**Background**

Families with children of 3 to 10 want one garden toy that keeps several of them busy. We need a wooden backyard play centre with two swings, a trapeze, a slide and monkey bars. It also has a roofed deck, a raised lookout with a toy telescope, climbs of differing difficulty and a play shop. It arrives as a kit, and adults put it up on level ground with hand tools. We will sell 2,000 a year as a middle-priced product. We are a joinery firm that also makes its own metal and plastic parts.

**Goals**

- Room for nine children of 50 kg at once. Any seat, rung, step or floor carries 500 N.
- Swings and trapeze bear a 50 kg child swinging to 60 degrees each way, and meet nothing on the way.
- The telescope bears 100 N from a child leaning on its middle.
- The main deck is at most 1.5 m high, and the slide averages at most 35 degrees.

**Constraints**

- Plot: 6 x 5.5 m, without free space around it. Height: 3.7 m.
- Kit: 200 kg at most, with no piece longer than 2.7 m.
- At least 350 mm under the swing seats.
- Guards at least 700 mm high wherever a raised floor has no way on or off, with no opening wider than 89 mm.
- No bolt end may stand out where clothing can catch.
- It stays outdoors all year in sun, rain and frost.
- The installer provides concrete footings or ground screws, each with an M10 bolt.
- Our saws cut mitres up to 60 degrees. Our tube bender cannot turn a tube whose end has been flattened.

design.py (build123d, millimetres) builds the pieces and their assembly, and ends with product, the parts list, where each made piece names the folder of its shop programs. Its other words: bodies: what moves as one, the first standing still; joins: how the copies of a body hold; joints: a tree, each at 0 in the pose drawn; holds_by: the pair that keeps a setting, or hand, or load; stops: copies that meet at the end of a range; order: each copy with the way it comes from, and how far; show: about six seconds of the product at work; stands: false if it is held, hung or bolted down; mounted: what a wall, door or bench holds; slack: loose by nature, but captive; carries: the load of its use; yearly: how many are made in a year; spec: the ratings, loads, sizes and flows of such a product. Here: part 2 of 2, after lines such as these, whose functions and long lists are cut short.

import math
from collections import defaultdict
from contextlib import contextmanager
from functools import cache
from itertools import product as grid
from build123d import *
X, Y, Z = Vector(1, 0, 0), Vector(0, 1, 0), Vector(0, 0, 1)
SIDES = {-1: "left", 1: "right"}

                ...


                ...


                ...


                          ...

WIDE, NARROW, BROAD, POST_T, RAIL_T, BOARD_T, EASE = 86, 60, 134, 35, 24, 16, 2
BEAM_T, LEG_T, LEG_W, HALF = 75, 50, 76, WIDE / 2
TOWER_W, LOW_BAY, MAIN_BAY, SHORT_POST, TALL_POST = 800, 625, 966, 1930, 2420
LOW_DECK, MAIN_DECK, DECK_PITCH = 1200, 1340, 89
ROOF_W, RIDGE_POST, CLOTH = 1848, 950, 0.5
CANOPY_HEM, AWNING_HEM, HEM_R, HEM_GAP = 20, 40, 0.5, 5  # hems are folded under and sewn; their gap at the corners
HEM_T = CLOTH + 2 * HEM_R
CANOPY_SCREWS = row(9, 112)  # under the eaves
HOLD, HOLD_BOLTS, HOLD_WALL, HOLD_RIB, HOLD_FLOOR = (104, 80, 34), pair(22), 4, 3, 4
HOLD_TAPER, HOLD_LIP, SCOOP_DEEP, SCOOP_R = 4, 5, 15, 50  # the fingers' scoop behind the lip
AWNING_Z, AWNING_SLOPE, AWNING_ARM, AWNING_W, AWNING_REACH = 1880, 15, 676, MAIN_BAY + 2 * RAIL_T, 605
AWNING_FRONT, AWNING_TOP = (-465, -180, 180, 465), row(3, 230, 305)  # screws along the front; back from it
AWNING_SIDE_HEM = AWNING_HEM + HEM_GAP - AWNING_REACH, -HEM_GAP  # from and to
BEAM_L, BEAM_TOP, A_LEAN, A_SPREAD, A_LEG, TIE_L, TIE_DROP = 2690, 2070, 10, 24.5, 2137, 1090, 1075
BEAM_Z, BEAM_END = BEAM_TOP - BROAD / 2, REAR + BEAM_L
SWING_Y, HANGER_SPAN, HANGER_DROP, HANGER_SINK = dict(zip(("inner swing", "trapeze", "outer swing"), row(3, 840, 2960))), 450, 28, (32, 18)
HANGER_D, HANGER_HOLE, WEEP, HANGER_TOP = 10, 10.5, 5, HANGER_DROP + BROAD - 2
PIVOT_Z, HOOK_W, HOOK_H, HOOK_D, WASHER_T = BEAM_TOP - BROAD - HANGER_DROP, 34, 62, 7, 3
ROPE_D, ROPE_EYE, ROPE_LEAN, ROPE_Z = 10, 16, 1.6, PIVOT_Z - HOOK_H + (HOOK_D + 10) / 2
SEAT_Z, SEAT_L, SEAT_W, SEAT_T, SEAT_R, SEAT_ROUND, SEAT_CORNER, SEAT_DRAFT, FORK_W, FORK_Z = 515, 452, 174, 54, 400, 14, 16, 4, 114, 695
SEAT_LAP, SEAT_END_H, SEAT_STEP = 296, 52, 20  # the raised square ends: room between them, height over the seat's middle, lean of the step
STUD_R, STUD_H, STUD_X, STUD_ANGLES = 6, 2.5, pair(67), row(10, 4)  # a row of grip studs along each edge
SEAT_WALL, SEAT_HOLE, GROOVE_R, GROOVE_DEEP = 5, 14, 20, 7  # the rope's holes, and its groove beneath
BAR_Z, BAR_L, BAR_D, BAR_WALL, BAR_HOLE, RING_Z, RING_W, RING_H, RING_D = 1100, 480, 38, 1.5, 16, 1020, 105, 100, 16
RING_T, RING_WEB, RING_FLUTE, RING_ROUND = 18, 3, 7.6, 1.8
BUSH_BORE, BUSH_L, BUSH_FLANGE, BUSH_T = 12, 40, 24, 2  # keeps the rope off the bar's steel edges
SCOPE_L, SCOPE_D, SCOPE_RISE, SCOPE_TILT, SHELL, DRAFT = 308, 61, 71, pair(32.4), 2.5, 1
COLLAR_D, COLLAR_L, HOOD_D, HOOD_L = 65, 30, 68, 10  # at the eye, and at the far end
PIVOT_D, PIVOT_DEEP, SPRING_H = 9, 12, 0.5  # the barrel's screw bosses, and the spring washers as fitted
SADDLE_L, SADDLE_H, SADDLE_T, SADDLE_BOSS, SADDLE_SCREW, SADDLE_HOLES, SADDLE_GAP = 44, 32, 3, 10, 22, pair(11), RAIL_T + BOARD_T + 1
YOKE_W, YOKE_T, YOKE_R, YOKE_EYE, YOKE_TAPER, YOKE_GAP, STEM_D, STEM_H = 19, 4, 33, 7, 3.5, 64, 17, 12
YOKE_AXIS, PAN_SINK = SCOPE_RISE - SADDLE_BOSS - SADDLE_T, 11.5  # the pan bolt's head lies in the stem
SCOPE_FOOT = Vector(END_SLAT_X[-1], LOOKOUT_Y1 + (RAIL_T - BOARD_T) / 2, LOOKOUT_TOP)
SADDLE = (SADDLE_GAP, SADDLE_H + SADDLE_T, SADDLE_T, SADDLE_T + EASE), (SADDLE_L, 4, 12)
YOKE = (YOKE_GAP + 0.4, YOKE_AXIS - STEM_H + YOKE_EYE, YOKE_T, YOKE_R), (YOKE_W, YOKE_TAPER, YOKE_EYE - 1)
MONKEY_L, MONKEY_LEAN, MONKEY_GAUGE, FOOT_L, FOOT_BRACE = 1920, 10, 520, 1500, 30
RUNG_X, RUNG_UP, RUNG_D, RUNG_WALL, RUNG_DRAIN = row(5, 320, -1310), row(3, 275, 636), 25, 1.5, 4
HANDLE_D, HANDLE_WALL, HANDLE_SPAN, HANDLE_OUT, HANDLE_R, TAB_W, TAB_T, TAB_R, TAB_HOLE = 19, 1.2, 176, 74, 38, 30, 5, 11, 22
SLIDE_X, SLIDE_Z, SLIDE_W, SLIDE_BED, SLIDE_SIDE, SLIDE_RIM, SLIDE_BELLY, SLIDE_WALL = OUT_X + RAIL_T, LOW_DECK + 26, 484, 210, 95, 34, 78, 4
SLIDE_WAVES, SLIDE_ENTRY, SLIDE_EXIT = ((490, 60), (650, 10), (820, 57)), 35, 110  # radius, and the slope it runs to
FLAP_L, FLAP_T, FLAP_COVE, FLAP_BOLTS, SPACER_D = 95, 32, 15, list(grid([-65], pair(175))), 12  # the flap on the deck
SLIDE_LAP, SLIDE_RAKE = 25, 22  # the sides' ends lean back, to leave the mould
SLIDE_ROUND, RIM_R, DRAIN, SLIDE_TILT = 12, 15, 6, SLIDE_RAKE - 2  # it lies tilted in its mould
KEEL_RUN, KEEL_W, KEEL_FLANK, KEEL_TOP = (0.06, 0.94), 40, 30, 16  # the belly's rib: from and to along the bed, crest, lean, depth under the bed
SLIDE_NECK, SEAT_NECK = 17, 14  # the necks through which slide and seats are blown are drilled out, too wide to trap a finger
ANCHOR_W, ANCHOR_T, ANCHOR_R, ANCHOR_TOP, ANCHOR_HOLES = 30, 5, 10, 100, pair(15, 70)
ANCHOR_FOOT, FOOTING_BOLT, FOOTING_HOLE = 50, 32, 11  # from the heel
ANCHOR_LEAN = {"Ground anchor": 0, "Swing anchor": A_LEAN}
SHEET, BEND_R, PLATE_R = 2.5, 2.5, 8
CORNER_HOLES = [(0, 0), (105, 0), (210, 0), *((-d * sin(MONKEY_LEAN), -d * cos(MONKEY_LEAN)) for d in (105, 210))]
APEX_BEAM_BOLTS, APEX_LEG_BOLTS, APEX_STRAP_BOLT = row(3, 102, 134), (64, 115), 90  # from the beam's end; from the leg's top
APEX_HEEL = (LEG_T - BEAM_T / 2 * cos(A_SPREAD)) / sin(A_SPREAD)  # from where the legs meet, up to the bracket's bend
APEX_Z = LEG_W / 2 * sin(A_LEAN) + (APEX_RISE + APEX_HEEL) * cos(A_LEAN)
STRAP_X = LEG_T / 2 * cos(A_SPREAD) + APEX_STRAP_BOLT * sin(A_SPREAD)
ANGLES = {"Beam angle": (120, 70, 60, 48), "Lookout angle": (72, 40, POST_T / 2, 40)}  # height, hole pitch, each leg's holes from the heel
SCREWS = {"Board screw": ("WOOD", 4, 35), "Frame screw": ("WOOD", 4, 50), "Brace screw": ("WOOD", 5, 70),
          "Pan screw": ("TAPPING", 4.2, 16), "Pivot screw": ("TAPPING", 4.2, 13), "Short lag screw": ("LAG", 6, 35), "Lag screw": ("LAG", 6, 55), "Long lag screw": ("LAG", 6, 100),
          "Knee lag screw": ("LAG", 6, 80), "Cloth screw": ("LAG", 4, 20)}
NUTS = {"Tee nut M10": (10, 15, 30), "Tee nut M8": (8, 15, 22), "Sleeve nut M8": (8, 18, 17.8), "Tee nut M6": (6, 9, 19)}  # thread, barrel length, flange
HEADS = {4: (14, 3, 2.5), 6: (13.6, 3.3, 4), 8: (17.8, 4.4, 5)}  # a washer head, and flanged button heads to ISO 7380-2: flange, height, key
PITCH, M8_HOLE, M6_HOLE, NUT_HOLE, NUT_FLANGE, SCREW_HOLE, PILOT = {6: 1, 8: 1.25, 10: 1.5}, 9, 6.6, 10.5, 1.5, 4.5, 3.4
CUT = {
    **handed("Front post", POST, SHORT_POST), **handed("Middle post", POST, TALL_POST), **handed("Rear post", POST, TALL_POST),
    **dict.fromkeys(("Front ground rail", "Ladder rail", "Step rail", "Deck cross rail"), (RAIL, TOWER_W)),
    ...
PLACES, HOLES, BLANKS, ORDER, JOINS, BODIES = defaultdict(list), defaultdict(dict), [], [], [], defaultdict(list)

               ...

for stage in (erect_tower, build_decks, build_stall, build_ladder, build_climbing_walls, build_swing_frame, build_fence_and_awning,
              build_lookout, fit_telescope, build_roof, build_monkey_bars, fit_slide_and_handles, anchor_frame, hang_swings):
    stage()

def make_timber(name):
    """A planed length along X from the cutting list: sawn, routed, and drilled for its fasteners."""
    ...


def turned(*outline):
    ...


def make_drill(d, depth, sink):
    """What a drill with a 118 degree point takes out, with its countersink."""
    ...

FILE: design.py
def apex_flanges(s):
    """The apex bracket's two flanges, as outline and holes: x along the bend, y away from it."""
    def on_beam(back, up):
        x, y, _ = Vector(back - LEG_W / 2 * cos(A_LEAN), BEAM_Z - APEX_Z + up).rotate(Axis.Z, A_LEAN)
        return s * x, y
    rear, front, top = -s * LEG_W / 2, s * 100, APEX_HEEL * cos(A_SPREAD) - BEAM_T / 2 * sin(A_SPREAD)
    beam = [on_beam(0, 20), on_beam(258, 20), on_beam(258, -18)], [(*on_beam(d, 0), NUT_HOLE) for d in APEX_BEAM_BOLTS]
    return A_SPREAD, (rear, front), beam, ([(rear, 232), (rear + s * 20, 232)], [(0, top + d, M8_HOLE) for d in APEX_LEG_BOLTS])

def angle_flanges(high, pitch, *reach):
    return 90, pair(high / 2), *(([(x, d + 22) for x in pair(high / 2)], [(x, d, hole) for x in pair(pitch / 2)]) for d, hole in zip(reach, (NUT_HOLE, M8_HOLE)))


BENT = {**{f"Apex bracket {side}": apex_flanges(s) for s, side in SIDES.items()}, **{name: angle_flanges(*sizes) for name, sizes in ANGLES.items()}}


def setback(name): return (BEND_R + SHEET) * tan(BENT[name][0] / 2)


def flange(name, k):
    """One flat leg of a bent fitting, from the bend outward."""
    _, (x0, x1), *legs = BENT[name]
    outline, holes = legs[k]
    with BuildSketch() as leg:
        with BuildLine():
            Polyline((x0, setback(name)), *outline, (x1, setback(name)), close=True)
        make_face()
        fillet(leg.vertices().filter_by(lambda v: v.Y > setback(name) + 1), PLATE_R)
        for x, y, d in holes:
            with Locations((x, y)):
                Circle(d / 2, mode=Mode.SUBTRACT)
    return leg.sketch


def make_bracket(name):
    """Two flanges and the bend between them; the heel lies on the X axis."""
    bend, (x0, x1) = BENT[name][:2]
    with BuildPart() as bracket:
        extrude(mirror(flange(name, 0), Plane.XZ, mode=Mode.PRIVATE), SHEET, dir=Z)
        extrude(Rot(bend, 0, 0) * flange(name, 1), SHEET, dir=Z.rotate(Axis.X, bend))
        with BuildSketch(Plane.XZ.offset(setback(name))), Locations(((x0 + x1) / 2, SHEET / 2)):
            Rectangle(abs(x1 - x0), SHEET)
        revolve(axis=Axis((0, -setback(name), BEND_R + SHEET), X), revolution_arc=bend)
    return bracket.part


def make_corner_plate():
    with BuildPart() as plate:
        with BuildSketch():
            Polygon(*CORNER_HOLES[::-2], align=None)
            offset(amount=16)
            with Locations(CORNER_HOLES):
                Circle(M8_HOLE / 2, mode=Mode.SUBTRACT)
        extrude(amount=SHEET)
    return plate.part


def make_apex_strap():
    with BuildPart() as strap:
        with BuildSketch() as outline:
            Trapezoid(2 * STRAP_X + 76, 64, 90 - A_SPREAD)
            fillet(outline.vertices(), PLATE_R)
            with Locations([(x, 0) for x in pair(STRAP_X)]):
                Circle(M8_HOLE / 2, mode=Mode.SUBTRACT)
        extrude(amount=SHEET)
    return strap.part


def make_handle_tab():  # welded on, since the bender cannot turn a flattened end
    with BuildPart() as tab:
        with BuildSketch():
            with Locations((TAB_HOLE / 2 - 1, 0)):
                RectangleRounded(TAB_HOLE + TAB_W - 2, TAB_W, TAB_R)
            Circle(2.5, mode=Mode.SUBTRACT)  # vents the tube
            with Locations((TAB_HOLE, 0)):
                Circle(M6_HOLE / 2, mode=Mode.SUBTRACT)
        extrude(amount=TAB_T)
    return tab.part


def make_handle():
    left, right = pair(HANDLE_SPAN / 2)
    with BuildPart() as grip:
        with BuildLine(Plane.XZ):
            FilletPolyline((left, 0), (left, HANDLE_OUT), (right, HANDLE_OUT), (right, 0), radius=HANDLE_R)
        with BuildSketch(), Locations((left, 0)):
            Circle(HANDLE_D / 2)
            Circle(HANDLE_D / 2 - HANDLE_WALL, mode=Mode.SUBTRACT)
        sweep()
    return grip.part


def make_rung():
    """A tube along X whose ends are pressed flat for the width of a rail."""
    end, flat_w, bore_d = (MONKEY_GAUGE + POST_T) / 2, math.pi * (RUNG_D - RUNG_WALL) / 2 + RUNG_WALL, RUNG_D - 2 * RUNG_WALL
    shut, full = end - POST_T, end - POST_T - 1.2 * RUNG_D
    outside = [(end, flat_w, 2 * RUNG_WALL), (shut, flat_w, 2 * RUNG_WALL), (full, RUNG_D + 0.1, RUNG_D)]
    inside = [(shut - 0.5, flat_w - 2 * RUNG_WALL, 0.3), (full, bore_d + 0.1, bore_d)]
    with BuildPart() as rung:
        for half, mode in ((outside, Mode.ADD), (inside, Mode.SUBTRACT)):
            for x, wide, high in (*half, *((-x, wide, high) for x, wide, high in half[::-1])):
                with BuildSketch(Plane.YZ.offset(x)):
                    SlotOverall(wide, high)
            loft(ruled=True, mode=mode)
        with Locations([(x, 0, 0) for x in pair(MONKEY_GAUGE / 2)]):
            Hole(M6_HOLE / 2)
        Cylinder(RUNG_DRAIN / 2, RUNG_D, align=(Align.CENTER, Align.CENTER, Align.MAX), mode=Mode.SUBTRACT)  # drain
    return rung.part


def anchor_corners(name):
    """Top, bend and toe, on the flat bar's centre line. Its heel is the origin, and its foot points along X."""
    lean, half = ANCHOR_LEAN[name], ANCHOR_T / 2
    return [Vector(half, 0, ANCHOR_TOP).rotate(Axis.Y, -lean), Vector(half * tan(45 - lean / 2), 0, half), Vector(ANCHOR_FOOT, 0, half)]

def make_anchor(name):
    top, bend, toe = anchor_corners(name)
    with BuildPart() as bar:
        with BuildLine():
            FilletPolyline(toe, bend, top, radius=ANCHOR_R)
        with BuildSketch(Plane(toe, Y, X)):
            Rectangle(ANCHOR_W, ANCHOR_T)
        sweep()
        with Locations(Rot(0, -ANCHOR_LEAN[name], 0) * Plane.YZ.location), Locations([(0, up) for up in ANCHOR_HOLES]):
            Hole(M6_HOLE / 2)
        with Locations((FOOTING_BOLT, 0)):
            Hole(FOOTING_HOLE / 2)
    return bar.part

def make_trapeze_bar():
    with BuildPart() as bar:
        with BuildSketch(Plane.XZ):
            Circle(BAR_D / 2)
            Circle(BAR_D / 2 - BAR_WALL, mode=Mode.SUBTRACT)
        extrude(amount=BAR_L / 2, both=True)
        with Locations([(0, y, 0) for y in pair(rope_y(BAR_Z))]):
            Hole(BAR_HOLE / 2)
    return bar.part


def slide_path(start=0, run_on=0):
    """The middle of the bed: level, two waves, and level again where the belly reaches the ground."""
    with BuildLine() as path:
        last, was = Line((start, 0), (SLIDE_ENTRY, 0)), 0
        for radius, slope in (*SLIDE_WAVES, (None, 0)):
            radius = radius or (SLIDE_Z - SLIDE_BELLY + (last @ 1).Y) / (1 - cos(was))
            last, was = JernArc(last @ 1, last % 1, radius, was - slope), slope
        Line(last @ 1, last @ 1 + X * (SLIDE_EXIT + run_on))
    return Plane.XZ * path.wire()


def slide_section(inset=0):
    edge, bed = SLIDE_W / 2, SLIDE_BED / 2
    corners = [(bed, 0, 30), (edge - SLIDE_RIM, SLIDE_SIDE, RIM_R), (edge, SLIDE_SIDE, RIM_R), (edge - 24, -SLIDE_BELLY, 55)]
    with BuildSketch() as section:
        Polygon(*((y, z) for y, z, _ in corners[::-1]), *((-y, z) for y, z, _ in corners), align=None)
        for y, z, radius in corners:
            fillet(section.vertices().filter_by(lambda v: math.dist((abs(v.X), v.Y), (y, z)) < 0.01), radius)
        if inset:
            offset(amount=-inset)
    return section.face()


def slide_keel(inset=0):
    """A round-ended groove makes a rib of the belly. Under a child the bed settles on its crest, and cannot buckle."""
    path, crest = slide_path().trim(*KEEL_RUN), KEEL_W + 2 * inset * tan(45 - KEEL_FLANK / 2)
    ends = [Plane(path @ t, Y, path % t) for t in (0, 1)]
    with BuildSketch() as section:
        with Locations((0, inset - KEEL_TOP)):
            Trapezoid(crest + 2 * SLIDE_BELLY * tan(KEEL_FLANK), SLIDE_BELLY, 90 - KEEL_FLANK, align=(Align.CENTER, Align.MAX))
        fillet(section.vertices().group_by(Axis.Y)[-1], SLIDE_ROUND + inset)
    half = split(section.face(), Plane.YZ)
    with BuildPart() as keel:
        sweep(ends[0] * section.face(), path)
        for s, end in zip(SIDES, ends):
            revolve(end * half.face(), Axis(end.origin, end.y_dir * -s), 180)
    return keel.part


def slide_body(inset=0):
    """The double-walled trough ends in a flap that lies on the deck, over its whole width. The step in its belly bears on the deck rail."""
    deck, start, far = LOW_DECK - SLIDE_Z, -2 * FLAP_L, 2 * SLIDE_SIDE
    raked = [(z * tan(SLIDE_RAKE) - SLIDE_LAP, z) for z in (deck + FLAP_T, far)]
    with BuildPart() as body:
        sweep(Plane.YZ.offset(start) * slide_section(inset), slide_path(start, -inset))
        fillet(body.faces().sort_by(Axis.X)[-1].edges(), SLIDE_ROUND - inset)
        with BuildSketch(Plane.XZ) as waste:
            Polygon((0, -far), (0, deck), (-FLAP_L, deck), (-FLAP_L, deck + FLAP_T), *raked, (start, far), (start, -far), align=None)
            for corner, radius in (((0, deck), EASE), ((-FLAP_L, deck), FLAP_T / 2), ((-FLAP_L, deck + FLAP_T), FLAP_T / 2), (raked[0], FLAP_COVE)):
                fillet(waste.vertices().sort_by_distance(corner)[0], radius)
            if inset:
                offset(amount=inset)
        extrude(amount=SLIDE_W, both=True, mode=Mode.SUBTRACT)
        fillet(body.edges(Select.NEW), SLIDE_ROUND - inset)
        add(slide_keel(inset), mode=Mode.SUBTRACT)
        fillet(body.edges(Select.NEW), SLIDE_ROUND - inset)
    return body.part


def slide_holes():
    """Each one's mouth, diameter and depth: the neck, which drains the exit's lower edge, and the flap's holes for the bolts' spacers."""
    neck = Plane(slide_path() @ 1 + Vector(-SLIDE_ROUND, 0, SLIDE_ROUND - SLIDE_BELLY), Y, X.rotate(Axis.Y, SLIDE_TILT)).offset(SLIDE_ROUND)
    return [(neck, SLIDE_NECK, SLIDE_NECK - SLIDE_WALL), *((Plane((x, y, LOW_DECK - SLIDE_Z), X, -Z), SPACER_D, FLAP_T + 5) for x, y in FLAP_BOLTS)]


def hollow(body, wall, holes):
    """A blown skin, drilled afterwards."""
    with BuildPart() as skin:
        add(body())
        add(body(wall), mode=Mode.SUBTRACT)
        add([mouth * make_drill(d, deep, 0) for mouth, d, deep in holes], mode=Mode.SUBTRACT)
    return skin.part


def make_slide():
    return hollow(slide_body, SLIDE_WALL, slide_holes())


def on_arc(y, radius): return y, -math.sqrt(radius * radius - y * y)
def groove_centre(): return on_arc(rope_y(SEAT_Z - GROOVE_R), SEAT_R + SEAT_T + GROOVE_R - GROOVE_DEEP)


def seat_body(inset=0):
    """A curved, studded slab between two raised square ends; the origin is the centre of its curve."""
    top, inner, outer, (groove_y, groove_z) = SEAT_END_H - SEAT_R - inset, SEAT_R + inset, SEAT_R + SEAT_T - inset, groove_centre()
    (a, low), (b, tip) = on_arc(SEAT_LAP / 2 + 0.8 * inset, inner), on_arc(SEAT_L / 2 - inset, outer)  # the wall stays even in the step
    with BuildPart() as body:
        with BuildSketch(Plane.YZ) as side:
            with BuildLine():
                mirror(Polyline((a, low), (a + (top - low) * tan(SEAT_STEP), top), (b - (top - tip) * tan(SEAT_DRAFT), top), (b, tip)), Plane.YZ)
                ThreePointArc((-a, low), (0, -inner), (a, low))
                ThreePointArc((-b, tip), (0, -outer), (b, tip))
            make_face()
            fillet(side.vertices().sort_by(lambda v: abs(v.X))[2:], SEAT_CORNER - inset)
            fillet(side.vertices().sort_by(lambda v: abs(v.X))[:2], SEAT_ROUND + inset)
        extrude(amount=SEAT_W / 2 - inset, both=True)
        fillet(body.faces().filter_by(Axis.X).edges(), SEAT_ROUND - inset)
        for y in pair(groove_y):
            with BuildSketch(Plane((0, y, groove_z), X, -Y)):
                SlotCenterToCenter(FORK_W, 2 * (GROOVE_R + inset))
                split(bisect_by=Plane.XZ)
            revolve(axis=Axis((0, y, groove_z), X), mode=Mode.SUBTRACT)
        stud, high = STUD_R - inset / 3, STUD_H - inset / 5  # the skin's inside follows them less closely
        with Locations([Rot(angle, 0, 0) * Pos(x, 0, high - stud - inner) for x, angle in grid(STUD_X, STUD_ANGLES)]):
            Sphere(stud, rotation=(0, -90, 0))
    return body.part


def seat_holes():
    """Each one's mouth, diameter and depth: the neck at one end, a drain in the middle, and the ropes' holes through both skins."""
    (y, z), neck_z = groove_centre(), on_arc(SEAT_L / 2 - SEAT_CORNER, SEAT_R + SEAT_T - SEAT_CORNER)[1]
    return [(Plane((0, SEAT_L / 2, neck_z), X, Y), SEAT_NECK, SEAT_NECK), (Plane(Z * -(SEAT_R + SEAT_T), X, -Z), DRAIN, 2 * SEAT_WALL),
            *((Plane((*at, z), X, -Z), SEAT_HOLE, SEAT_T + 2 * GROOVE_R) for at in grid(pair(FORK_W / 2), pair(y)))]


def make_swing_seat():
    return hollow(seat_body, SEAT_WALL, seat_holes())


def ring_path():
    """A stirrup that hangs from the origin."""
    with BuildSketch() as outline:
        Polygon((-RING_W / 2, -RING_H), (RING_W / 2, -RING_H), (RING_W / 3, 0), (-RING_W / 3, 0), align=None)
        fillet(outline.vertices().group_by(Axis.Y)[-1], 34)
        fillet(outline.vertices().group_by(Axis.Y)[0], 14)
    return outline.wire()


def make_trapeze_ring():
    """An oval bar with a flute in each face. All its edges are rounded for the hand."""
    floor, mouth = pair(0.2, RING_FLUTE / 2)
    with BuildPart() as ring:
        with BuildSketch(Plane.YZ) as section:
            Ellipse(RING_D / 2, RING_T / 2)
            with PolarLocations(RING_WEB / 2, 2, 90):  # fluted, since a solid bar would void
                Polygon((0, -floor), (RING_T / 2, -mouth), (RING_T / 2, mouth), (0, floor), align=None, mode=Mode.SUBTRACT)
            fillet(section.vertices().filter_by(lambda v: abs(v.X) < mouth), RING_ROUND)
        sweep(path=ring_path())
    return ring.part


def hold_scoop(inset=0):
    """The room for the fingers, between the board and the round-edged lip. Both sides of its wall have draft."""
    _, wide, high = HOLD
    r, lip = SCOOP_R + inset, high - HOLD_LIP + inset
    with BuildPart() as scoop:
        with Locations((0, wide / 2 - SCOOP_DEEP + SCOOP_R)):
            Cone(r, r + (lip + EASE) * tan(DRAFT if inset else -DRAFT), lip + EASE, align=(Align.CENTER, Align.CENTER, Align.MIN))
        with BuildSketch(Plane.YZ), Locations((wide / 2 - lip * tan(HOLD_TAPER), lip)):
            RectangleRounded(wide, high, EASE, align=(Align.MAX, Align.MIN))
        extrude(amount=r, both=True, mode=Mode.SUBTRACT)
    return scoop.part


def hold_lump(inset=0):
    long, wide, high = HOLD
    with BuildPart() as lump:
        with BuildSketch() as outline:
            Trapezoid(long, wide, 80, rotation=180)
            fillet(outline.vertices(), 20)
            if inset:
                offset(amount=-inset)
        extrude(amount=high - inset, taper=HOLD_TAPER)
        fillet(lump.faces().sort_by(Axis.Z)[-1].edges(), HOLD_LIP - inset / 2)
        add(hold_scoop(inset), mode=Mode.SUBTRACT)
    return lump.part


def make_climbing_hold():
    """A shell with a lip to hook the fingers behind. Ribs lead a foot's load from the top wall into the bolts' bosses."""
    _, wide, high = HOLD
    with BuildPart() as hold:
        with BuildSketch(Plane.XZ), Locations([(x, 0) for x in HOLD_BOLTS]):
            Trapezoid(HOLD_RIB, high, 90 + DRAFT / 2, align=(Align.CENTER, Align.MIN))
        extrude(amount=wide / 2, both=True)
        add(hold_lump(HOLD_WALL / 2), mode=Mode.INTERSECT)
        add(hold_lump() - hold_lump(HOLD_WALL))
        with Locations([(x, 0) for x in HOLD_BOLTS]):
            add(turned((0, 0), (11.5, 0), (12.5, high - 1), (0, high - 1)))
            add(turned((0, 0), (M6_HOLE / 2, 0), (M6_HOLE / 2, HOLD_FLOOR), (8.7, HOLD_FLOOR), (9.6, high), (0, high)), mode=Mode.SUBTRACT)
    return hold.part


def channel_block(gap, high, wall, radius, long, inset=0):
    """The outside of a moulded U along Y that stands on z = 0, or with an inset the room in it. It is gap wide inside its tips."""
    half, lean = gap / 2 + wall - inset, high * tan(DRAFT / 2)
    with BuildPart() as block:
        with BuildSketch(Plane.XZ) as section:
            Polygon((lean - half, inset), (half - lean, inset), (half, high), (-half, high), align=None)
            fillet(section.vertices().group_by(Axis.Y)[0], radius - inset)
        extrude(amount=long / 2, both=True)
    return block.part


def channel(section, side):
    (gap, high, wall, _), (long, taper, tip) = section, side
    with BuildPart() as piece:
        add(channel_block(*section, long))
        add(channel_block(*section, long, wall), mode=Mode.SUBTRACT)
        with BuildSketch(Plane.YZ) as outline:
            Trapezoid(long, high, 90 - taper, align=(Align.CENTER, Align.MIN))
            fillet(outline.vertices().group_by(Axis.Y)[-1], tip)
        extrude(amount=gap, both=True, mode=Mode.INTERSECT)
    return piece.part


def make_telescope_saddle(drilled=True):
    top = SADDLE_BOSS + SADDLE_T
    with BuildPart() as saddle:
        add(Pos(0, 0, SADDLE_T) * Rot(180, 0, 90) * channel(*SADDLE))
        add(turned((0, SADDLE_T), (STEM_D / 2 + 0.5, SADDLE_T), (STEM_D / 2, top), (0, top)))
        fillet(saddle.edges().filter_by(GeomType.CIRCLE).filter_by_position(Axis.Z, SADDLE_T, SADDLE_T), 1.5)
        with BuildSketch():
            RegularPolygon(5.3, 6, major_radius=False)  # keeps the nut from turning
        extrude(amount=SADDLE_BOSS, taper=DRAFT, mode=Mode.SUBTRACT)
        Hole(M6_HOLE / 2)
        if drilled:
            with Locations([Plane((x, 0, -SADDLE_SCREW), z_dir=Y) for x in SADDLE_HOLES]):
                Hole(SCREW_HOLE / 2)
    return saddle.part


def make_telescope_yoke(drilled=True):
    """A slim half hoop on a short, hollow stem."""
    top = STEM_H + YOKE_T
    with BuildPart() as yoke:
        add(Pos(0, 0, STEM_H) * channel(*YOKE))
        add(turned((0, 0), (STEM_D / 2, 0), (STEM_D / 2 + 0.5, top - 1), (0, top - 1)))
        add(turned((0, 0), (M6_HOLE / 2, 0), (M6_HOLE / 2, YOKE_T), (PAN_SINK / 2, YOKE_T), (PAN_SINK / 2 + 0.3, top + 1), (0, top + 1)), mode=Mode.SUBTRACT)
        if drilled:
            with Locations(Plane((0, 0, YOKE_AXIS), z_dir=X)):
                Hole(SCREW_HOLE / 2)
    return yoke.part


def barrel_outline(inset=0):
    """Radius and place along the barrel: an eye collar, a plain tube and a short flared hood. The bore has draft from the middle outward."""
    end, r = SCOPE_L / 2, SCOPE_D / 2
    corners = [(COLLAR_D / 2, -end), (COLLAR_D / 2, COLLAR_L - end - inset), (r, COLLAR_L - end + 1), (r, 0), (r, end - 2 * HOOD_L), (HOOD_D / 2, end - HOOD_L / 2), (HOOD_D / 2, end)]
    return [(0, -end), *((radius - inset - bool(inset) * (end - HOOD_L - abs(y)) * tan(DRAFT / 2), y) for radius, y in corners), (0, end)]


def make_telescope_barrel():
    pivots = [Plane(X * s * YOKE_GAP / 2, Y, X * s) for s in SIDES]
    with BuildPart() as barrel:
        add(Rot(-90, 0, 0) * (turned(*barrel_outline()) - turned(*barrel_outline(SHELL))))
        fillet([edge for face in barrel.faces().filter_by(Axis.Y) for edge in face.edges()], 0.8)
        with Locations(pivots):
            Cone(PIVOT_D / 2 + 0.2, PIVOT_D / 2, PIVOT_DEEP, align=(Align.CENTER, Align.CENTER, Align.MAX))
            Hole(PILOT / 2, PIVOT_DEEP - 1.5)
    return barrel.part


def hem(edge, length, wide):
    """The fold at a cloth's edge, and the ply that returns under it. The edge's plane lies on the cloth's underside, with X leading outward."""
    with BuildPart() as fold:
        with BuildSketch(Plane.XZ):
            with Locations((0, -HEM_R)):
                Circle(HEM_R + CLOTH)
                Circle(HEM_R, mode=Mode.SUBTRACT)
            split(bisect_by=Plane.YZ)
            with Locations((-wide, -HEM_T)):
                Rectangle(wide, CLOTH, align=Align.MIN)
        extrude(amount=length / 2, both=True)
    return edge.location * fold.part


def canopy_corners():
    """The centres of the rounded timber edges that the canopy is drawn over, on its right side."""
    return [(ROOF_W / 2 - EASE, EASE - HEM_T), (ROOF_W / 2 - EASE, WIDE - EASE), (HALF - EASE, RIDGE_POST + RAIL_T - EASE)]


def make_canopy():
    """It is tucked under the eave rails, and screwed there through its hems."""
    _, eave, ridge = corners = canopy_corners()
    with BuildPart() as canopy:
        with BuildSketch(Plane.XZ):
            for out, mode in ((EASE + CLOTH, Mode.ADD), (EASE, Mode.SUBTRACT)):
                with BuildSketch(mode=mode):
                    Polygon(*corners, *((-x, z) for x, z in corners[::-1]), align=None)
                    offset(amount=out)
            Rectangle(ROOF_W - 2 * RAIL_T, WIDE, mode=Mode.SUBTRACT)
        extrude(amount=MAIN_BAY / 2, both=True)
        for s in SIDES:
            add(hem(Plane((s * (ROOF_W / 2 - RAIL_T), 0, -HEM_T), X * -s, -Z), MAIN_BAY, CANOPY_HEM))
            low, high = (Vector(s * x, 0, z) for x, z in (eave, ridge))
            for out in (Y, -Y):
                gable = Plane((low + high + out * MAIN_BAY) / 2, out, Y.cross(high - low) * s).offset(EASE)
                add(hem(gable, (high - low).length - 2 * HEM_GAP, CANOPY_HEM))
        with Locations(list(grid(pair((ROOF_W - RAIL_T) / 2), CANOPY_SCREWS))):
            Hole(SCREW_HOLE / 2, 2 * HEM_T)
    return canopy.part


def make_awning():
    """Lies on the arms, and turns down over the front rail at the origin. It is screwed through its hems."""
    back, front = AWNING_SIDE_HEM
    with BuildPart() as awning:
        with BuildSketch(Plane.XZ):
            for out, mode in ((CLOTH, Mode.ADD), (0, Mode.SUBTRACT)):
                with BuildSketch(mode=mode) as fold, Locations((-AWNING_REACH, EASE - NARROW)):
                    Rectangle(AWNING_REACH + out, NARROW - EASE + out, align=Align.MIN)
                    fillet(fold.vertices().sort_by_distance((0, 0))[0], EASE + out)
        extrude(amount=AWNING_W / 2, both=True)
        for edge in (Plane(X * -AWNING_REACH, -X, Z), Plane(Z * (EASE - NARROW), -Z, X)):
            add(hem(edge, AWNING_W, AWNING_HEM))
        for s in SIDES:
            add(hem(Plane(((back + front) / 2, s * AWNING_W / 2, 0), Y * s, Z), front - back, AWNING_HEM))
        with Locations([(-d, y) for d, y in grid(AWNING_TOP, pair((AWNING_W - RAIL_T) / 2))] + [Plane((0, y, -NARROW / 2 - HEM_T), z_dir=X).location for y in AWNING_FRONT]):
            Hole(SCREW_HOLE / 2, 2 * HEM_T)
    return awning.part


# Bought parts
def flange_head(d, *shank):
    flange_d, high, key = HEADS[d]
    with BuildPart() as piece:
        add(turned((0, high), (0.5 * d, high), (0.85 * d, NUT_FLANGE), (flange_d / 2, NUT_FLANGE), (flange_d / 2, 0), *shank))
        with BuildSketch(Plane.XY.offset(high)):
            RegularPolygon(key / 2, 6, major_radius=False)
        extrude(amount=-0.6 * high, mode=Mode.SUBTRACT)
    return piece.part


def make_bolt(d, length): return flange_head(d, (d / 2, 0), (d / 2, -length), (0, -length))
def make_washer(bore_d, d, thick): return turned((bore_d / 2, 0), (d / 2, 0), (d / 2, thick), (bore_d / 2, thick))


def make_button_screw(d, length, head_d, high):  # its socket is left off
    return turned((0, high), (0.4 * d, high), (head_d / 2, 0.5), (head_d / 2, 0), (d / 2, 0), (d / 2, -length), (0, -length))


def make_rope_bush():
    with BuildPart() as bush:
        add(make_washer(BUSH_BORE, BAR_HOLE, BUSH_L) + make_washer(BUSH_BORE, BUSH_FLANGE, -BUSH_T))
        fillet(bush.edges().filter_by(GeomType.CIRCLE).group_by(SortBy.RADIUS)[0].filter_by(lambda e: e.arc_center.Z != 0), 1.5)
    return bush.part


def make_bar_cap():
    """A domed plug; its two soft ribs are squeezed by the tube."""
    r = BAR_D / 2 - BAR_WALL
    ribs = [point for z in (-4, -9) for point in ((r - 1, z), (r + 0.4, z - 0.5), (r - 1, z - 3))]
    return turned((0, 5), (BAR_D / 2 - 5, 4), (BAR_D / 2, 0), (r - 1, 0), *ribs, (r - 1, -14), (0, -14))


def make_screw(name):  # cross recesses are left off
    head, d, length = SCREWS[name]
    point = (d / 2, 1.2 * d - length), (0, -length)
    if head == "LAG":
        return flange_head(d, (d / 2, 0), *point)
    return turned(*([(0, 0), (d, 0), (d / 2, -d / 2)] if head == "WOOD" else [(0, 3.5), (2.6, 3.5), (4, 2), (4, 0), (d / 2, 0)]), *point)


def make_flange_nut(name):  # a tee nut's prongs are left off
    d, barrel, flange_d = NUTS[name]
    shank = (d / 2 + 0.9, 0), (d / 2 + 0.9, -barrel), (d / 2, -barrel)
    if "Sleeve" in name:
        return flange_head(d, *shank, (d / 2, 1), (0, 1))
    return turned((d / 2, NUT_FLANGE), (flange_d / 2, NUT_FLANGE), (flange_d / 2, 0), *shank)


def make_nut(d, flats, high):
    with BuildPart() as nut:
        with BuildSketch():
            RegularPolygon(flats / 2, 6, major_radius=False)
            Circle(d / 2, mode=Mode.SUBTRACT)
        extrude(amount=high)
    return nut.part


def make_hanger():
    """An M10 stem with a collar, over a bushed eye at the origin."""
    collar, r = HANGER_DROP - WASHER_T, HANGER_D / 2
    with BuildPart() as hanger:
        add(turned((0, 8), (5.5, 8), (5.5, collar - 8), (11, collar - 4), (11, collar), (r, collar), (r, HANGER_TOP), (0, HANGER_TOP)))
        Cylinder(12, 12, rotation=(90, 0, 0))
        Cylinder(HOOK_D / 2 + 0.1, 12, rotation=(90, 0, 0), mode=Mode.SUBTRACT)
    return hanger.part


def make_hanger_hook():
    with BuildPart() as hook:
        with BuildLine(Plane.YZ):
            FilletPolyline([(s * HOOK_W / 2, z) for s, z in ((-1, 0), (1, 0), (1, -HOOK_H), (-1, -HOOK_H))], radius=10, close=True)
        with BuildSketch(Plane.XZ):
            Circle(HOOK_D / 2)
        sweep()
    return hook.part


def rope_run(length):
    """An eye whose top lies at the origin, its sleeve, and the rope down to the given length."""
    with BuildPart() as rope:
        with Locations((0, 0, -ROPE_EYE)):
            Torus(ROPE_EYE, ROPE_D / 2, rotation=(90, 0, 0))
        top, r = -2 * ROPE_EYE + 1, ROPE_D / 2
        add(turned((0, top), (r + 3, top), (r + 3, top - 30), (r, top - 34), (r, -length), (0, -length)))
    return rope.part

def make_swing_rope():
    """It forks at a sleeve, and loops through the seat and along the groove under it."""
    fork, over, groove = ((ROPE_Z - z) / cos(ROPE_LEAN) for z in (FORK_Z, SEAT_Z + SEAT_END_H + 4, SEAT_Z + SEAT_R + groove_centre()[1]))
    leg = [(6, -fork), (6, -fork - 8), (FORK_W / 2, -over), (FORK_W / 2, GROOVE_R - ROPE_D / 2 - groove)]
    with BuildPart() as rope:
        add(rope_run(fork))
        with BuildLine(Plane.XZ):
            FilletPolyline(*leg, *((-x, z) for x, z in leg[::-1]), radius=SEAT_HOLE / 2)
        with BuildSketch(Plane.XY.offset(-fork)), Locations((6, 0)):
            Circle(ROPE_D / 2)
        sweep()
        add(turned((0, 10 - fork), (6, 10 - fork), (11.5, 1 - fork), (11.5, -4 - fork), (0, -4 - fork)))
    return rope.part


def make_trapeze_rope():
    """A knot carries the bar, and an eye below it the ring."""
    knot, eye = (ROPE_Z - BAR_Z + BAR_D / 2 + BUSH_T + 8) / cos(ROPE_LEAN), (ROPE_Z - RING_Z) / cos(ROPE_LEAN) + RING_D / 2 + ROPE_D / 2 - ROPE_EYE
    with BuildPart() as rope:
        add(rope_run(eye - ROPE_EYE))
        with Locations((0, 0, -knot)):
            Sphere(10)
        with Locations((0, 0, -eye)):
            Torus(ROPE_EYE, ROPE_D / 2, rotation=(90, 0, 0))
    return rope.part

def copies(name, shape=None):
    shape = shape or (make_timber if name in CUT else make_bracket if name in BENT else make_screw if name in SCREWS else make_flange_nut)(name)
    return [place.location * shape for place in PLACES[name]]


BOLTS = {name: tuple(map(int, name[6:].split("x"))) for name in PLACES if name.startswith("Bolt")}

if __name__ == "__main__":
    assembly = Compound(children=[
        *copies("Front post left"),  # Front post left
        *copies("Front post right"),  # Front post right
        *copies("Middle post left"),  # Middle post left
        *copies("Middle post right"),  # Middle post right
        *copies("Rear post left"),  # Rear post left
        *copies("Rear post right"),  # Rear post right
        *copies("Front ground rail"),  # Front ground rail
        *copies("Step rail"),  # Step rail
        *copies("Rear stall leg"),  # Rear stall leg
        *copies("Rear ground rail"),  # Rear ground rail
        *copies("Knee brace"),  # Knee brace
        *copies("Barrier"),  # Barrier
        *copies("Side ground rail"),  # Side ground rail
        *copies("Ladder rail"),  # Ladder rail
        *copies("Deck block"),  # Deck block
        *copies("Low side rail"),  # Low side rail
        *copies("Joist"),  # Joist
        *copies("Low deck board"),  # Low deck board
        *copies("Low edge board"),  # Low edge board
        *copies("Slide board"),  # Slide board
        *copies("Deck cross rail"),  # Deck cross rail
        *copies("Steep knee brace"),  # Steep knee brace
        *copies("Wall side rail"),  # Wall side rail
        *copies("Long knee brace"),  # Long knee brace
        *copies("Stall side rail"),  # Stall side rail
        *copies("Main deck board"),  # Main deck board
        *copies("Main edge board"),  # Main edge board
        *copies("Front stall leg"),  # Front stall leg
        *copies("Shelf bearer"),  # Shelf bearer
        *copies("Front tray end"),  # Front tray end
        *copies("Rear tray end"),  # Rear tray end
        *copies("Shelf board"),  # Shelf board
        *copies("Tray floor board"),  # Tray floor board
        *copies("Tray front"),  # Tray front
        *copies("Tray back"),  # Tray back
        *copies("Short divider"),  # Short divider
        *copies("Long divider"),  # Long divider
        *copies("Counter support"),  # Counter support
        *copies("Counter board"),  # Counter board
        *copies("Ladder stringer left"),  # Ladder stringer left
        *copies("Ladder stringer right"),  # Ladder stringer right
        *copies("Tread"),  # Tread
        *copies("Ladder back board"),  # Ladder back board
        *copies("Wall stringer"),  # Wall stringer
        *copies("Slope board"),  # Slope board
        *copies("Slope hold board"),  # Slope hold board
        *copies("Upright board"),  # Upright board
        *copies("Upright hold board"),  # Upright hold board
        *copies("Beam carrier"),  # Beam carrier
        *copies("Swing beam"),  # Swing beam
        *copies("Swing leg left"),  # Swing leg left
        *copies("Swing leg right"),  # Swing leg right
        *copies("Swing tie"),  # Swing tie
        *copies("Upper side rail"),  # Upper side rail
        *copies("Fence top rail"),  # Fence top rail
        *copies("Fence bottom rail"),  # Fence bottom rail
        *copies("Fence slat"),  # Fence slat
        *copies("Awning arm"),  # Awning arm
        *copies("Awning strut"),  # Awning strut
        *copies("Awning rail"),  # Awning rail
        *copies("Outrigger"),  # Outrigger
        *copies("Eave brace"),  # Eave brace
        *copies("Inner lookout post left"),  # Inner lookout post left
        *copies("Outer lookout post"),  # Outer lookout post
        *copies("Lookout floor rail left"),  # Lookout floor rail left
        *copies("Lookout link"),  # Lookout link
        *copies("Lookout top rail"),  # Lookout top rail
        *copies("Inner lookout post right"),  # Inner lookout post right
        *copies("Lookout floor rail right"),  # Lookout floor rail right
        *copies("Lookout entry rail"),  # Lookout entry rail
        *copies("Lookout end rail"),  # Lookout end rail
        *copies("Lookout bearer"),  # Lookout bearer
        *copies("Gusset left"),  # Gusset left
        *copies("Gusset right"),  # Gusset right
        *copies("Lookout floorboard"),  # Lookout floorboard
        *copies("Lookout access board"),  # Lookout access board
        *copies("Lookout end board"),  # Lookout end board
        *copies("Lookout kerb rail"),  # Lookout kerb rail
        *copies("Lookout slat"),  # Lookout slat
        *copies("Telescope slat"),  # Telescope slat
        *copies("Gable tie"),  # Gable tie
        *copies("Long ridge post"),  # Long ridge post
        *copies("Short ridge post"),  # Short ridge post
        *copies("Ridge"),  # Ridge
        *copies("Eave rail"),  # Eave rail
        *copies("Front monkey leg"),  # Front monkey leg
        *copies("Monkey rail"),  # Monkey rail
        *copies("Rear monkey leg"),  # Rear monkey leg
        *copies("Monkey foot"),  # Monkey foot
        *copies("Foot brace"),  # Foot brace
        *copies("Climbing hold", make_climbing_hold()),  # Climbing hold
        *copies("Beam angle"),  # Beam angle
        *copies("Apex bracket left"),  # Apex bracket left
        *copies("Apex bracket right"),  # Apex bracket right
        *copies("Apex strap", make_apex_strap()),  # Apex strap
        *copies("Awning", make_awning()),  # Awning
        *copies("Lookout angle"),  # Lookout angle
        *copies("Telescope saddle", make_telescope_saddle()),  # Telescope saddle
        *copies("Telescope yoke", make_telescope_yoke()),  # Telescope yoke
        *copies("Telescope barrel", make_telescope_barrel()),  # Telescope barrel
        *copies("Canopy", make_canopy()),  # Canopy
        *copies("Corner plate", make_corner_plate()),  # Corner plate
        *copies("Handle", make_handle()),  # Handle
        *copies("Handle tab", make_handle_tab()),  # Handle tab
        *copies("Rung", make_rung()),  # Rung
        *copies("Slide", make_slide()),  # Slide
        *copies("Ground anchor", make_anchor("Ground anchor")),  # Ground anchor
        *copies("Swing anchor", make_anchor("Swing anchor")),  # Swing anchor
        *copies("Swing seat", make_swing_seat()),  # Swing seat
        *copies("Trapeze bar", make_trapeze_bar()),  # Trapeze bar
        *copies("Trapeze ring", make_trapeze_ring()),  # Trapeze ring
        *copies("Hanger washer", make_washer(HANGER_HOLE, 30, WASHER_T)),  # Hanger washer
        *copies("Hanger", make_hanger()),  # Hanger
        *copies("Hanger hook", make_hanger_hook()),  # Hanger hook
        *copies("Hanger lock nut", make_nut(HANGER_D, 16, 11.4)),  # Hanger lock nut
        *copies("Pan nut", make_nut(6, 10, 7)),  # Pan nut
        *copies("Pan bolt", make_button_screw(6, 16, 10.5, 3.3)),  # Pan bolt
        *copies("Pivot washer", make_washer(4.3, 9, SPRING_H)),  # Pivot washer
        *copies("Flap spacer", make_washer(M8_HOLE, SPACER_D, -FLAP_T)),  # Flap spacer
        *copies("Rope bush", make_rope_bush()),  # Rope bush
        *copies("Swing rope", make_swing_rope()),  # Swing rope
        *copies("Trapeze rope", make_trapeze_rope()),  # Trapeze rope
        *copies("Bar cap", make_bar_cap()),  # Bar cap
        *copies("Bolt M6x20", make_bolt(6, 20)),  # Bolt M6x20
        *copies("Bolt M8x25", make_bolt(8, 25)),  # Bolt M8x25
        *copies("Bolt M8x35", make_bolt(8, 35)),  # Bolt M8x35
        *copies("Bolt M8x45", make_bolt(8, 45)),  # Bolt M8x45
        *copies("Bolt M8x50", make_bolt(8, 50)),  # Bolt M8x50
        *copies("Bolt M8x55", make_bolt(8, 55)),  # Bolt M8x55
        *copies("Bolt M8x70", make_bolt(8, 70)),  # Bolt M8x70
        *copies("Bolt M8x75", make_bolt(8, 75)),  # Bolt M8x75
        *copies("Bolt M8x80", make_bolt(8, 80)),  # Bolt M8x80
        *copies("Bolt M8x100", make_bolt(8, 100)),  # Bolt M8x100
        *copies("Bolt M8x110", make_bolt(8, 110)),  # Bolt M8x110
        *copies("Bolt M8x120", make_bolt(8, 120)),  # Bolt M8x120
        *copies("Tee nut M10"),  # Tee nut M10
        *copies("Tee nut M8"),  # Tee nut M8
        *copies("Tee nut M6"),  # Tee nut M6
        *copies("Sleeve nut M8"),  # Sleeve nut M8
        *copies("Brace screw"),  # Brace screw
        *copies("Frame screw"),  # Frame screw
        *copies("Board screw"),  # Board screw
        *copies("Lag screw"),  # Lag screw
        *copies("Pan screw"),  # Pan screw
        *copies("Pivot screw"),  # Pivot screw
        *copies("Cloth screw"),  # Cloth screw
        *copies("Knee lag screw"),  # Knee lag screw
        *copies("Long lag screw"),  # Long lag screw
        *copies("Short lag screw"),  # Short lag screw
    ])

GREEN, ZINC = "#2f7d32", {"material": "steel", "finish": "zinc steel"}
ANCHORS = [name for name in BODIES["frame"] if name.startswith(tuple(ANCHOR_LEAN))]


def made(material, finish, *names):
    return {name: {"folder": name.lower().replace(" ", "_"), "material": material, "finish": finish} for name in names}


def thread(male, d, pitch, top, bottom):
    return {**ZINC, "threads": [{"male": male, "d": d, "pitch": pitch, "from": [0, 0, top], "to": [0, 0, bottom]}]}


product = {
    "name": "Wooden play centre with swings, slide and monkey bars",
    "yearly": 2000,
    "pieces": {
        **made("cedar", "teak", *CUT),
        **made("mild steel S235", GREEN + " paint", *BENT, "Corner plate", "Apex strap", "Handle", "Handle tab", "Rung", "Trapeze bar"),
        **made("mild steel S235", "zinc steel", *ANCHOR_LEAN),
        **made("HDPE", GREEN + " plastic", "Slide", "Swing seat", "Climbing hold"),
        **made("PA6", GREEN + " plastic", "Trapeze ring"),
        **made("ASA", GREEN + " plastic", "Telescope saddle", "Telescope yoke", "Telescope barrel"),
        **made("fabric", GREEN + " fabric", "Canopy", "Awning"),
        **{name: {"bought": f"flanged button head bolt M{d} x {length} with locking patch", **thread(True, d, PITCH[d], -max(length - 30, 0), -length)} for name, (d, length) in BOLTS.items()},
        **{name: {"bought": f"{'flanged sleeve nut' if 'Sleeve' in name else 'four-prong T-nut'} M{d} x {barrel}", **thread(False, d, PITCH[d], 0, -barrel)} for name, (d, barrel, _) in NUTS.items()},
        **{name: {"bought": f"flanged {'lag' if d > 5 else 'wood'} screw {d} x {length}", **thread(True, d, round(-0.44 * d, 1), -2, -length)} if head == "LAG" else {"bought": f"{head} {d}x{length}"}
           for name, (head, d, length) in SCREWS.items()},
        "Hanger": {"bought": "swing hanger M10 with bushed eye and snap hook", **thread(True, HANGER_D, PITCH[HANGER_D], HANGER_TOP, HANGER_TOP - 50)},
        "Hanger hook": {"bought": "swing hanger M10 with bushed eye and snap hook", **ZINC},
        "Hanger washer": {"bought": "large washer 10.5 x 30 x 3", **ZINC}, "Hanger lock nut": {"bought": "ISO7040 M10"},
        "Swing rope": {"bought": "swing rope 10 mm with welded eye and fork", "material": "PP", "finish": "#c8a050 plastic", "grams": 90},
        "Trapeze rope": {"bought": "trapeze rope 10 mm with welded eyes", "material": "PP", "finish": "#c8a050 plastic", "grams": 55},
        "Bar cap": {"bought": "ribbed tube plug 38 x 1.5", "material": "TPE", "finish": GREEN + " plastic", "grams": 6},
        "Rope bush": {"bought": f"flanged nylon bush {BUSH_BORE} x {BAR_HOLE} x {BUSH_L}", "material": "PA6", "finish": "black plastic", "grams": 5},
        "Flap spacer": {"bought": f"steel spacer {M8_HOLE} x {SPACER_D} x {FLAP_T}", **ZINC},
        "Pan bolt": {"bought": "ISO7380 M6x16"}, "Pan nut": {"bought": "ISO7040 M6"},
        "Pivot washer": {"bought": "wave spring washer 4.3 x 9, 1.1 free, 40 N fitted", **ZINC},
    },
    "bodies": {**BODIES, "frame": []},
    "joins": JOINS,
    "joints": [
        # A swing has no stop: its ropes go slack above the level. Its sideways sway and twist are left out
        *({"name": body, "type": "hinge", "on": "frame", "moves": body, "at": [0, y, PIVOT_Z], "axis": [0, 1, 0], "range": [-90, 90], "slack": True} for body, y in SWING_Y.items()),
        {"name": "pan", "type": "hinge", "on": "frame", "moves": "yoke", "at": SCOPE_FOOT, "axis": [0, 0, 1], "holds_by": ["Telescope yoke-1", "Telescope saddle-1"]},
        # Its range holds while it looks outward; panned along the rail, the barrel meets the rail sooner
        {"name": "tilt", "type": "hinge", "on": "yoke", "moves": "barrel", "at": SCOPE_FOOT + Z * SCOPE_RISE, "axis": [1, 0, 0], "range": SCOPE_TILT,
         "holds_by": ["Telescope barrel-1", "Telescope yoke-1"]},
    ],
    "stops": [{"joint": "tilt", "at": end, "between": ["Telescope barrel-1", "Telescope yoke-1"]} for end in SCOPE_TILT],
    "order": ORDER,
    "show": [{"move": {"inner swing": -45 * s, "trapeze": 25 * s, "outer swing": -50 * s, "pan": 35 * s, "tilt": 8 * s}, "seconds": 1.2} for s in (1, -1, 1, -1, 0)],
    # It stands on the ground, and is bolted down by its ten anchors
    "stands": False, "mounted": ANCHORS,
    "spec": {"size": [5015, 5165, 3310],
             "loads": [{"on": "Swing seat-2", "newtons": 1000}, {"on": "Trapeze ring-1", "newtons": 500}, {"on": "Handle-3", "newtons": 500},
                       {"on": "Telescope barrel-1", "newtons": 100}, {"on": "Climbing hold-8", "newtons": 500}]},
    "carries": [{"on": [name], "newtons": 500} for name in ("Swing seat-1", "Swing seat-2", "Trapeze bar-1", "Rung-3", "Tread-2", "Slide-1",
                                                            "Low deck board-4", "Main deck board-4", "Lookout floorboard-6")],
}
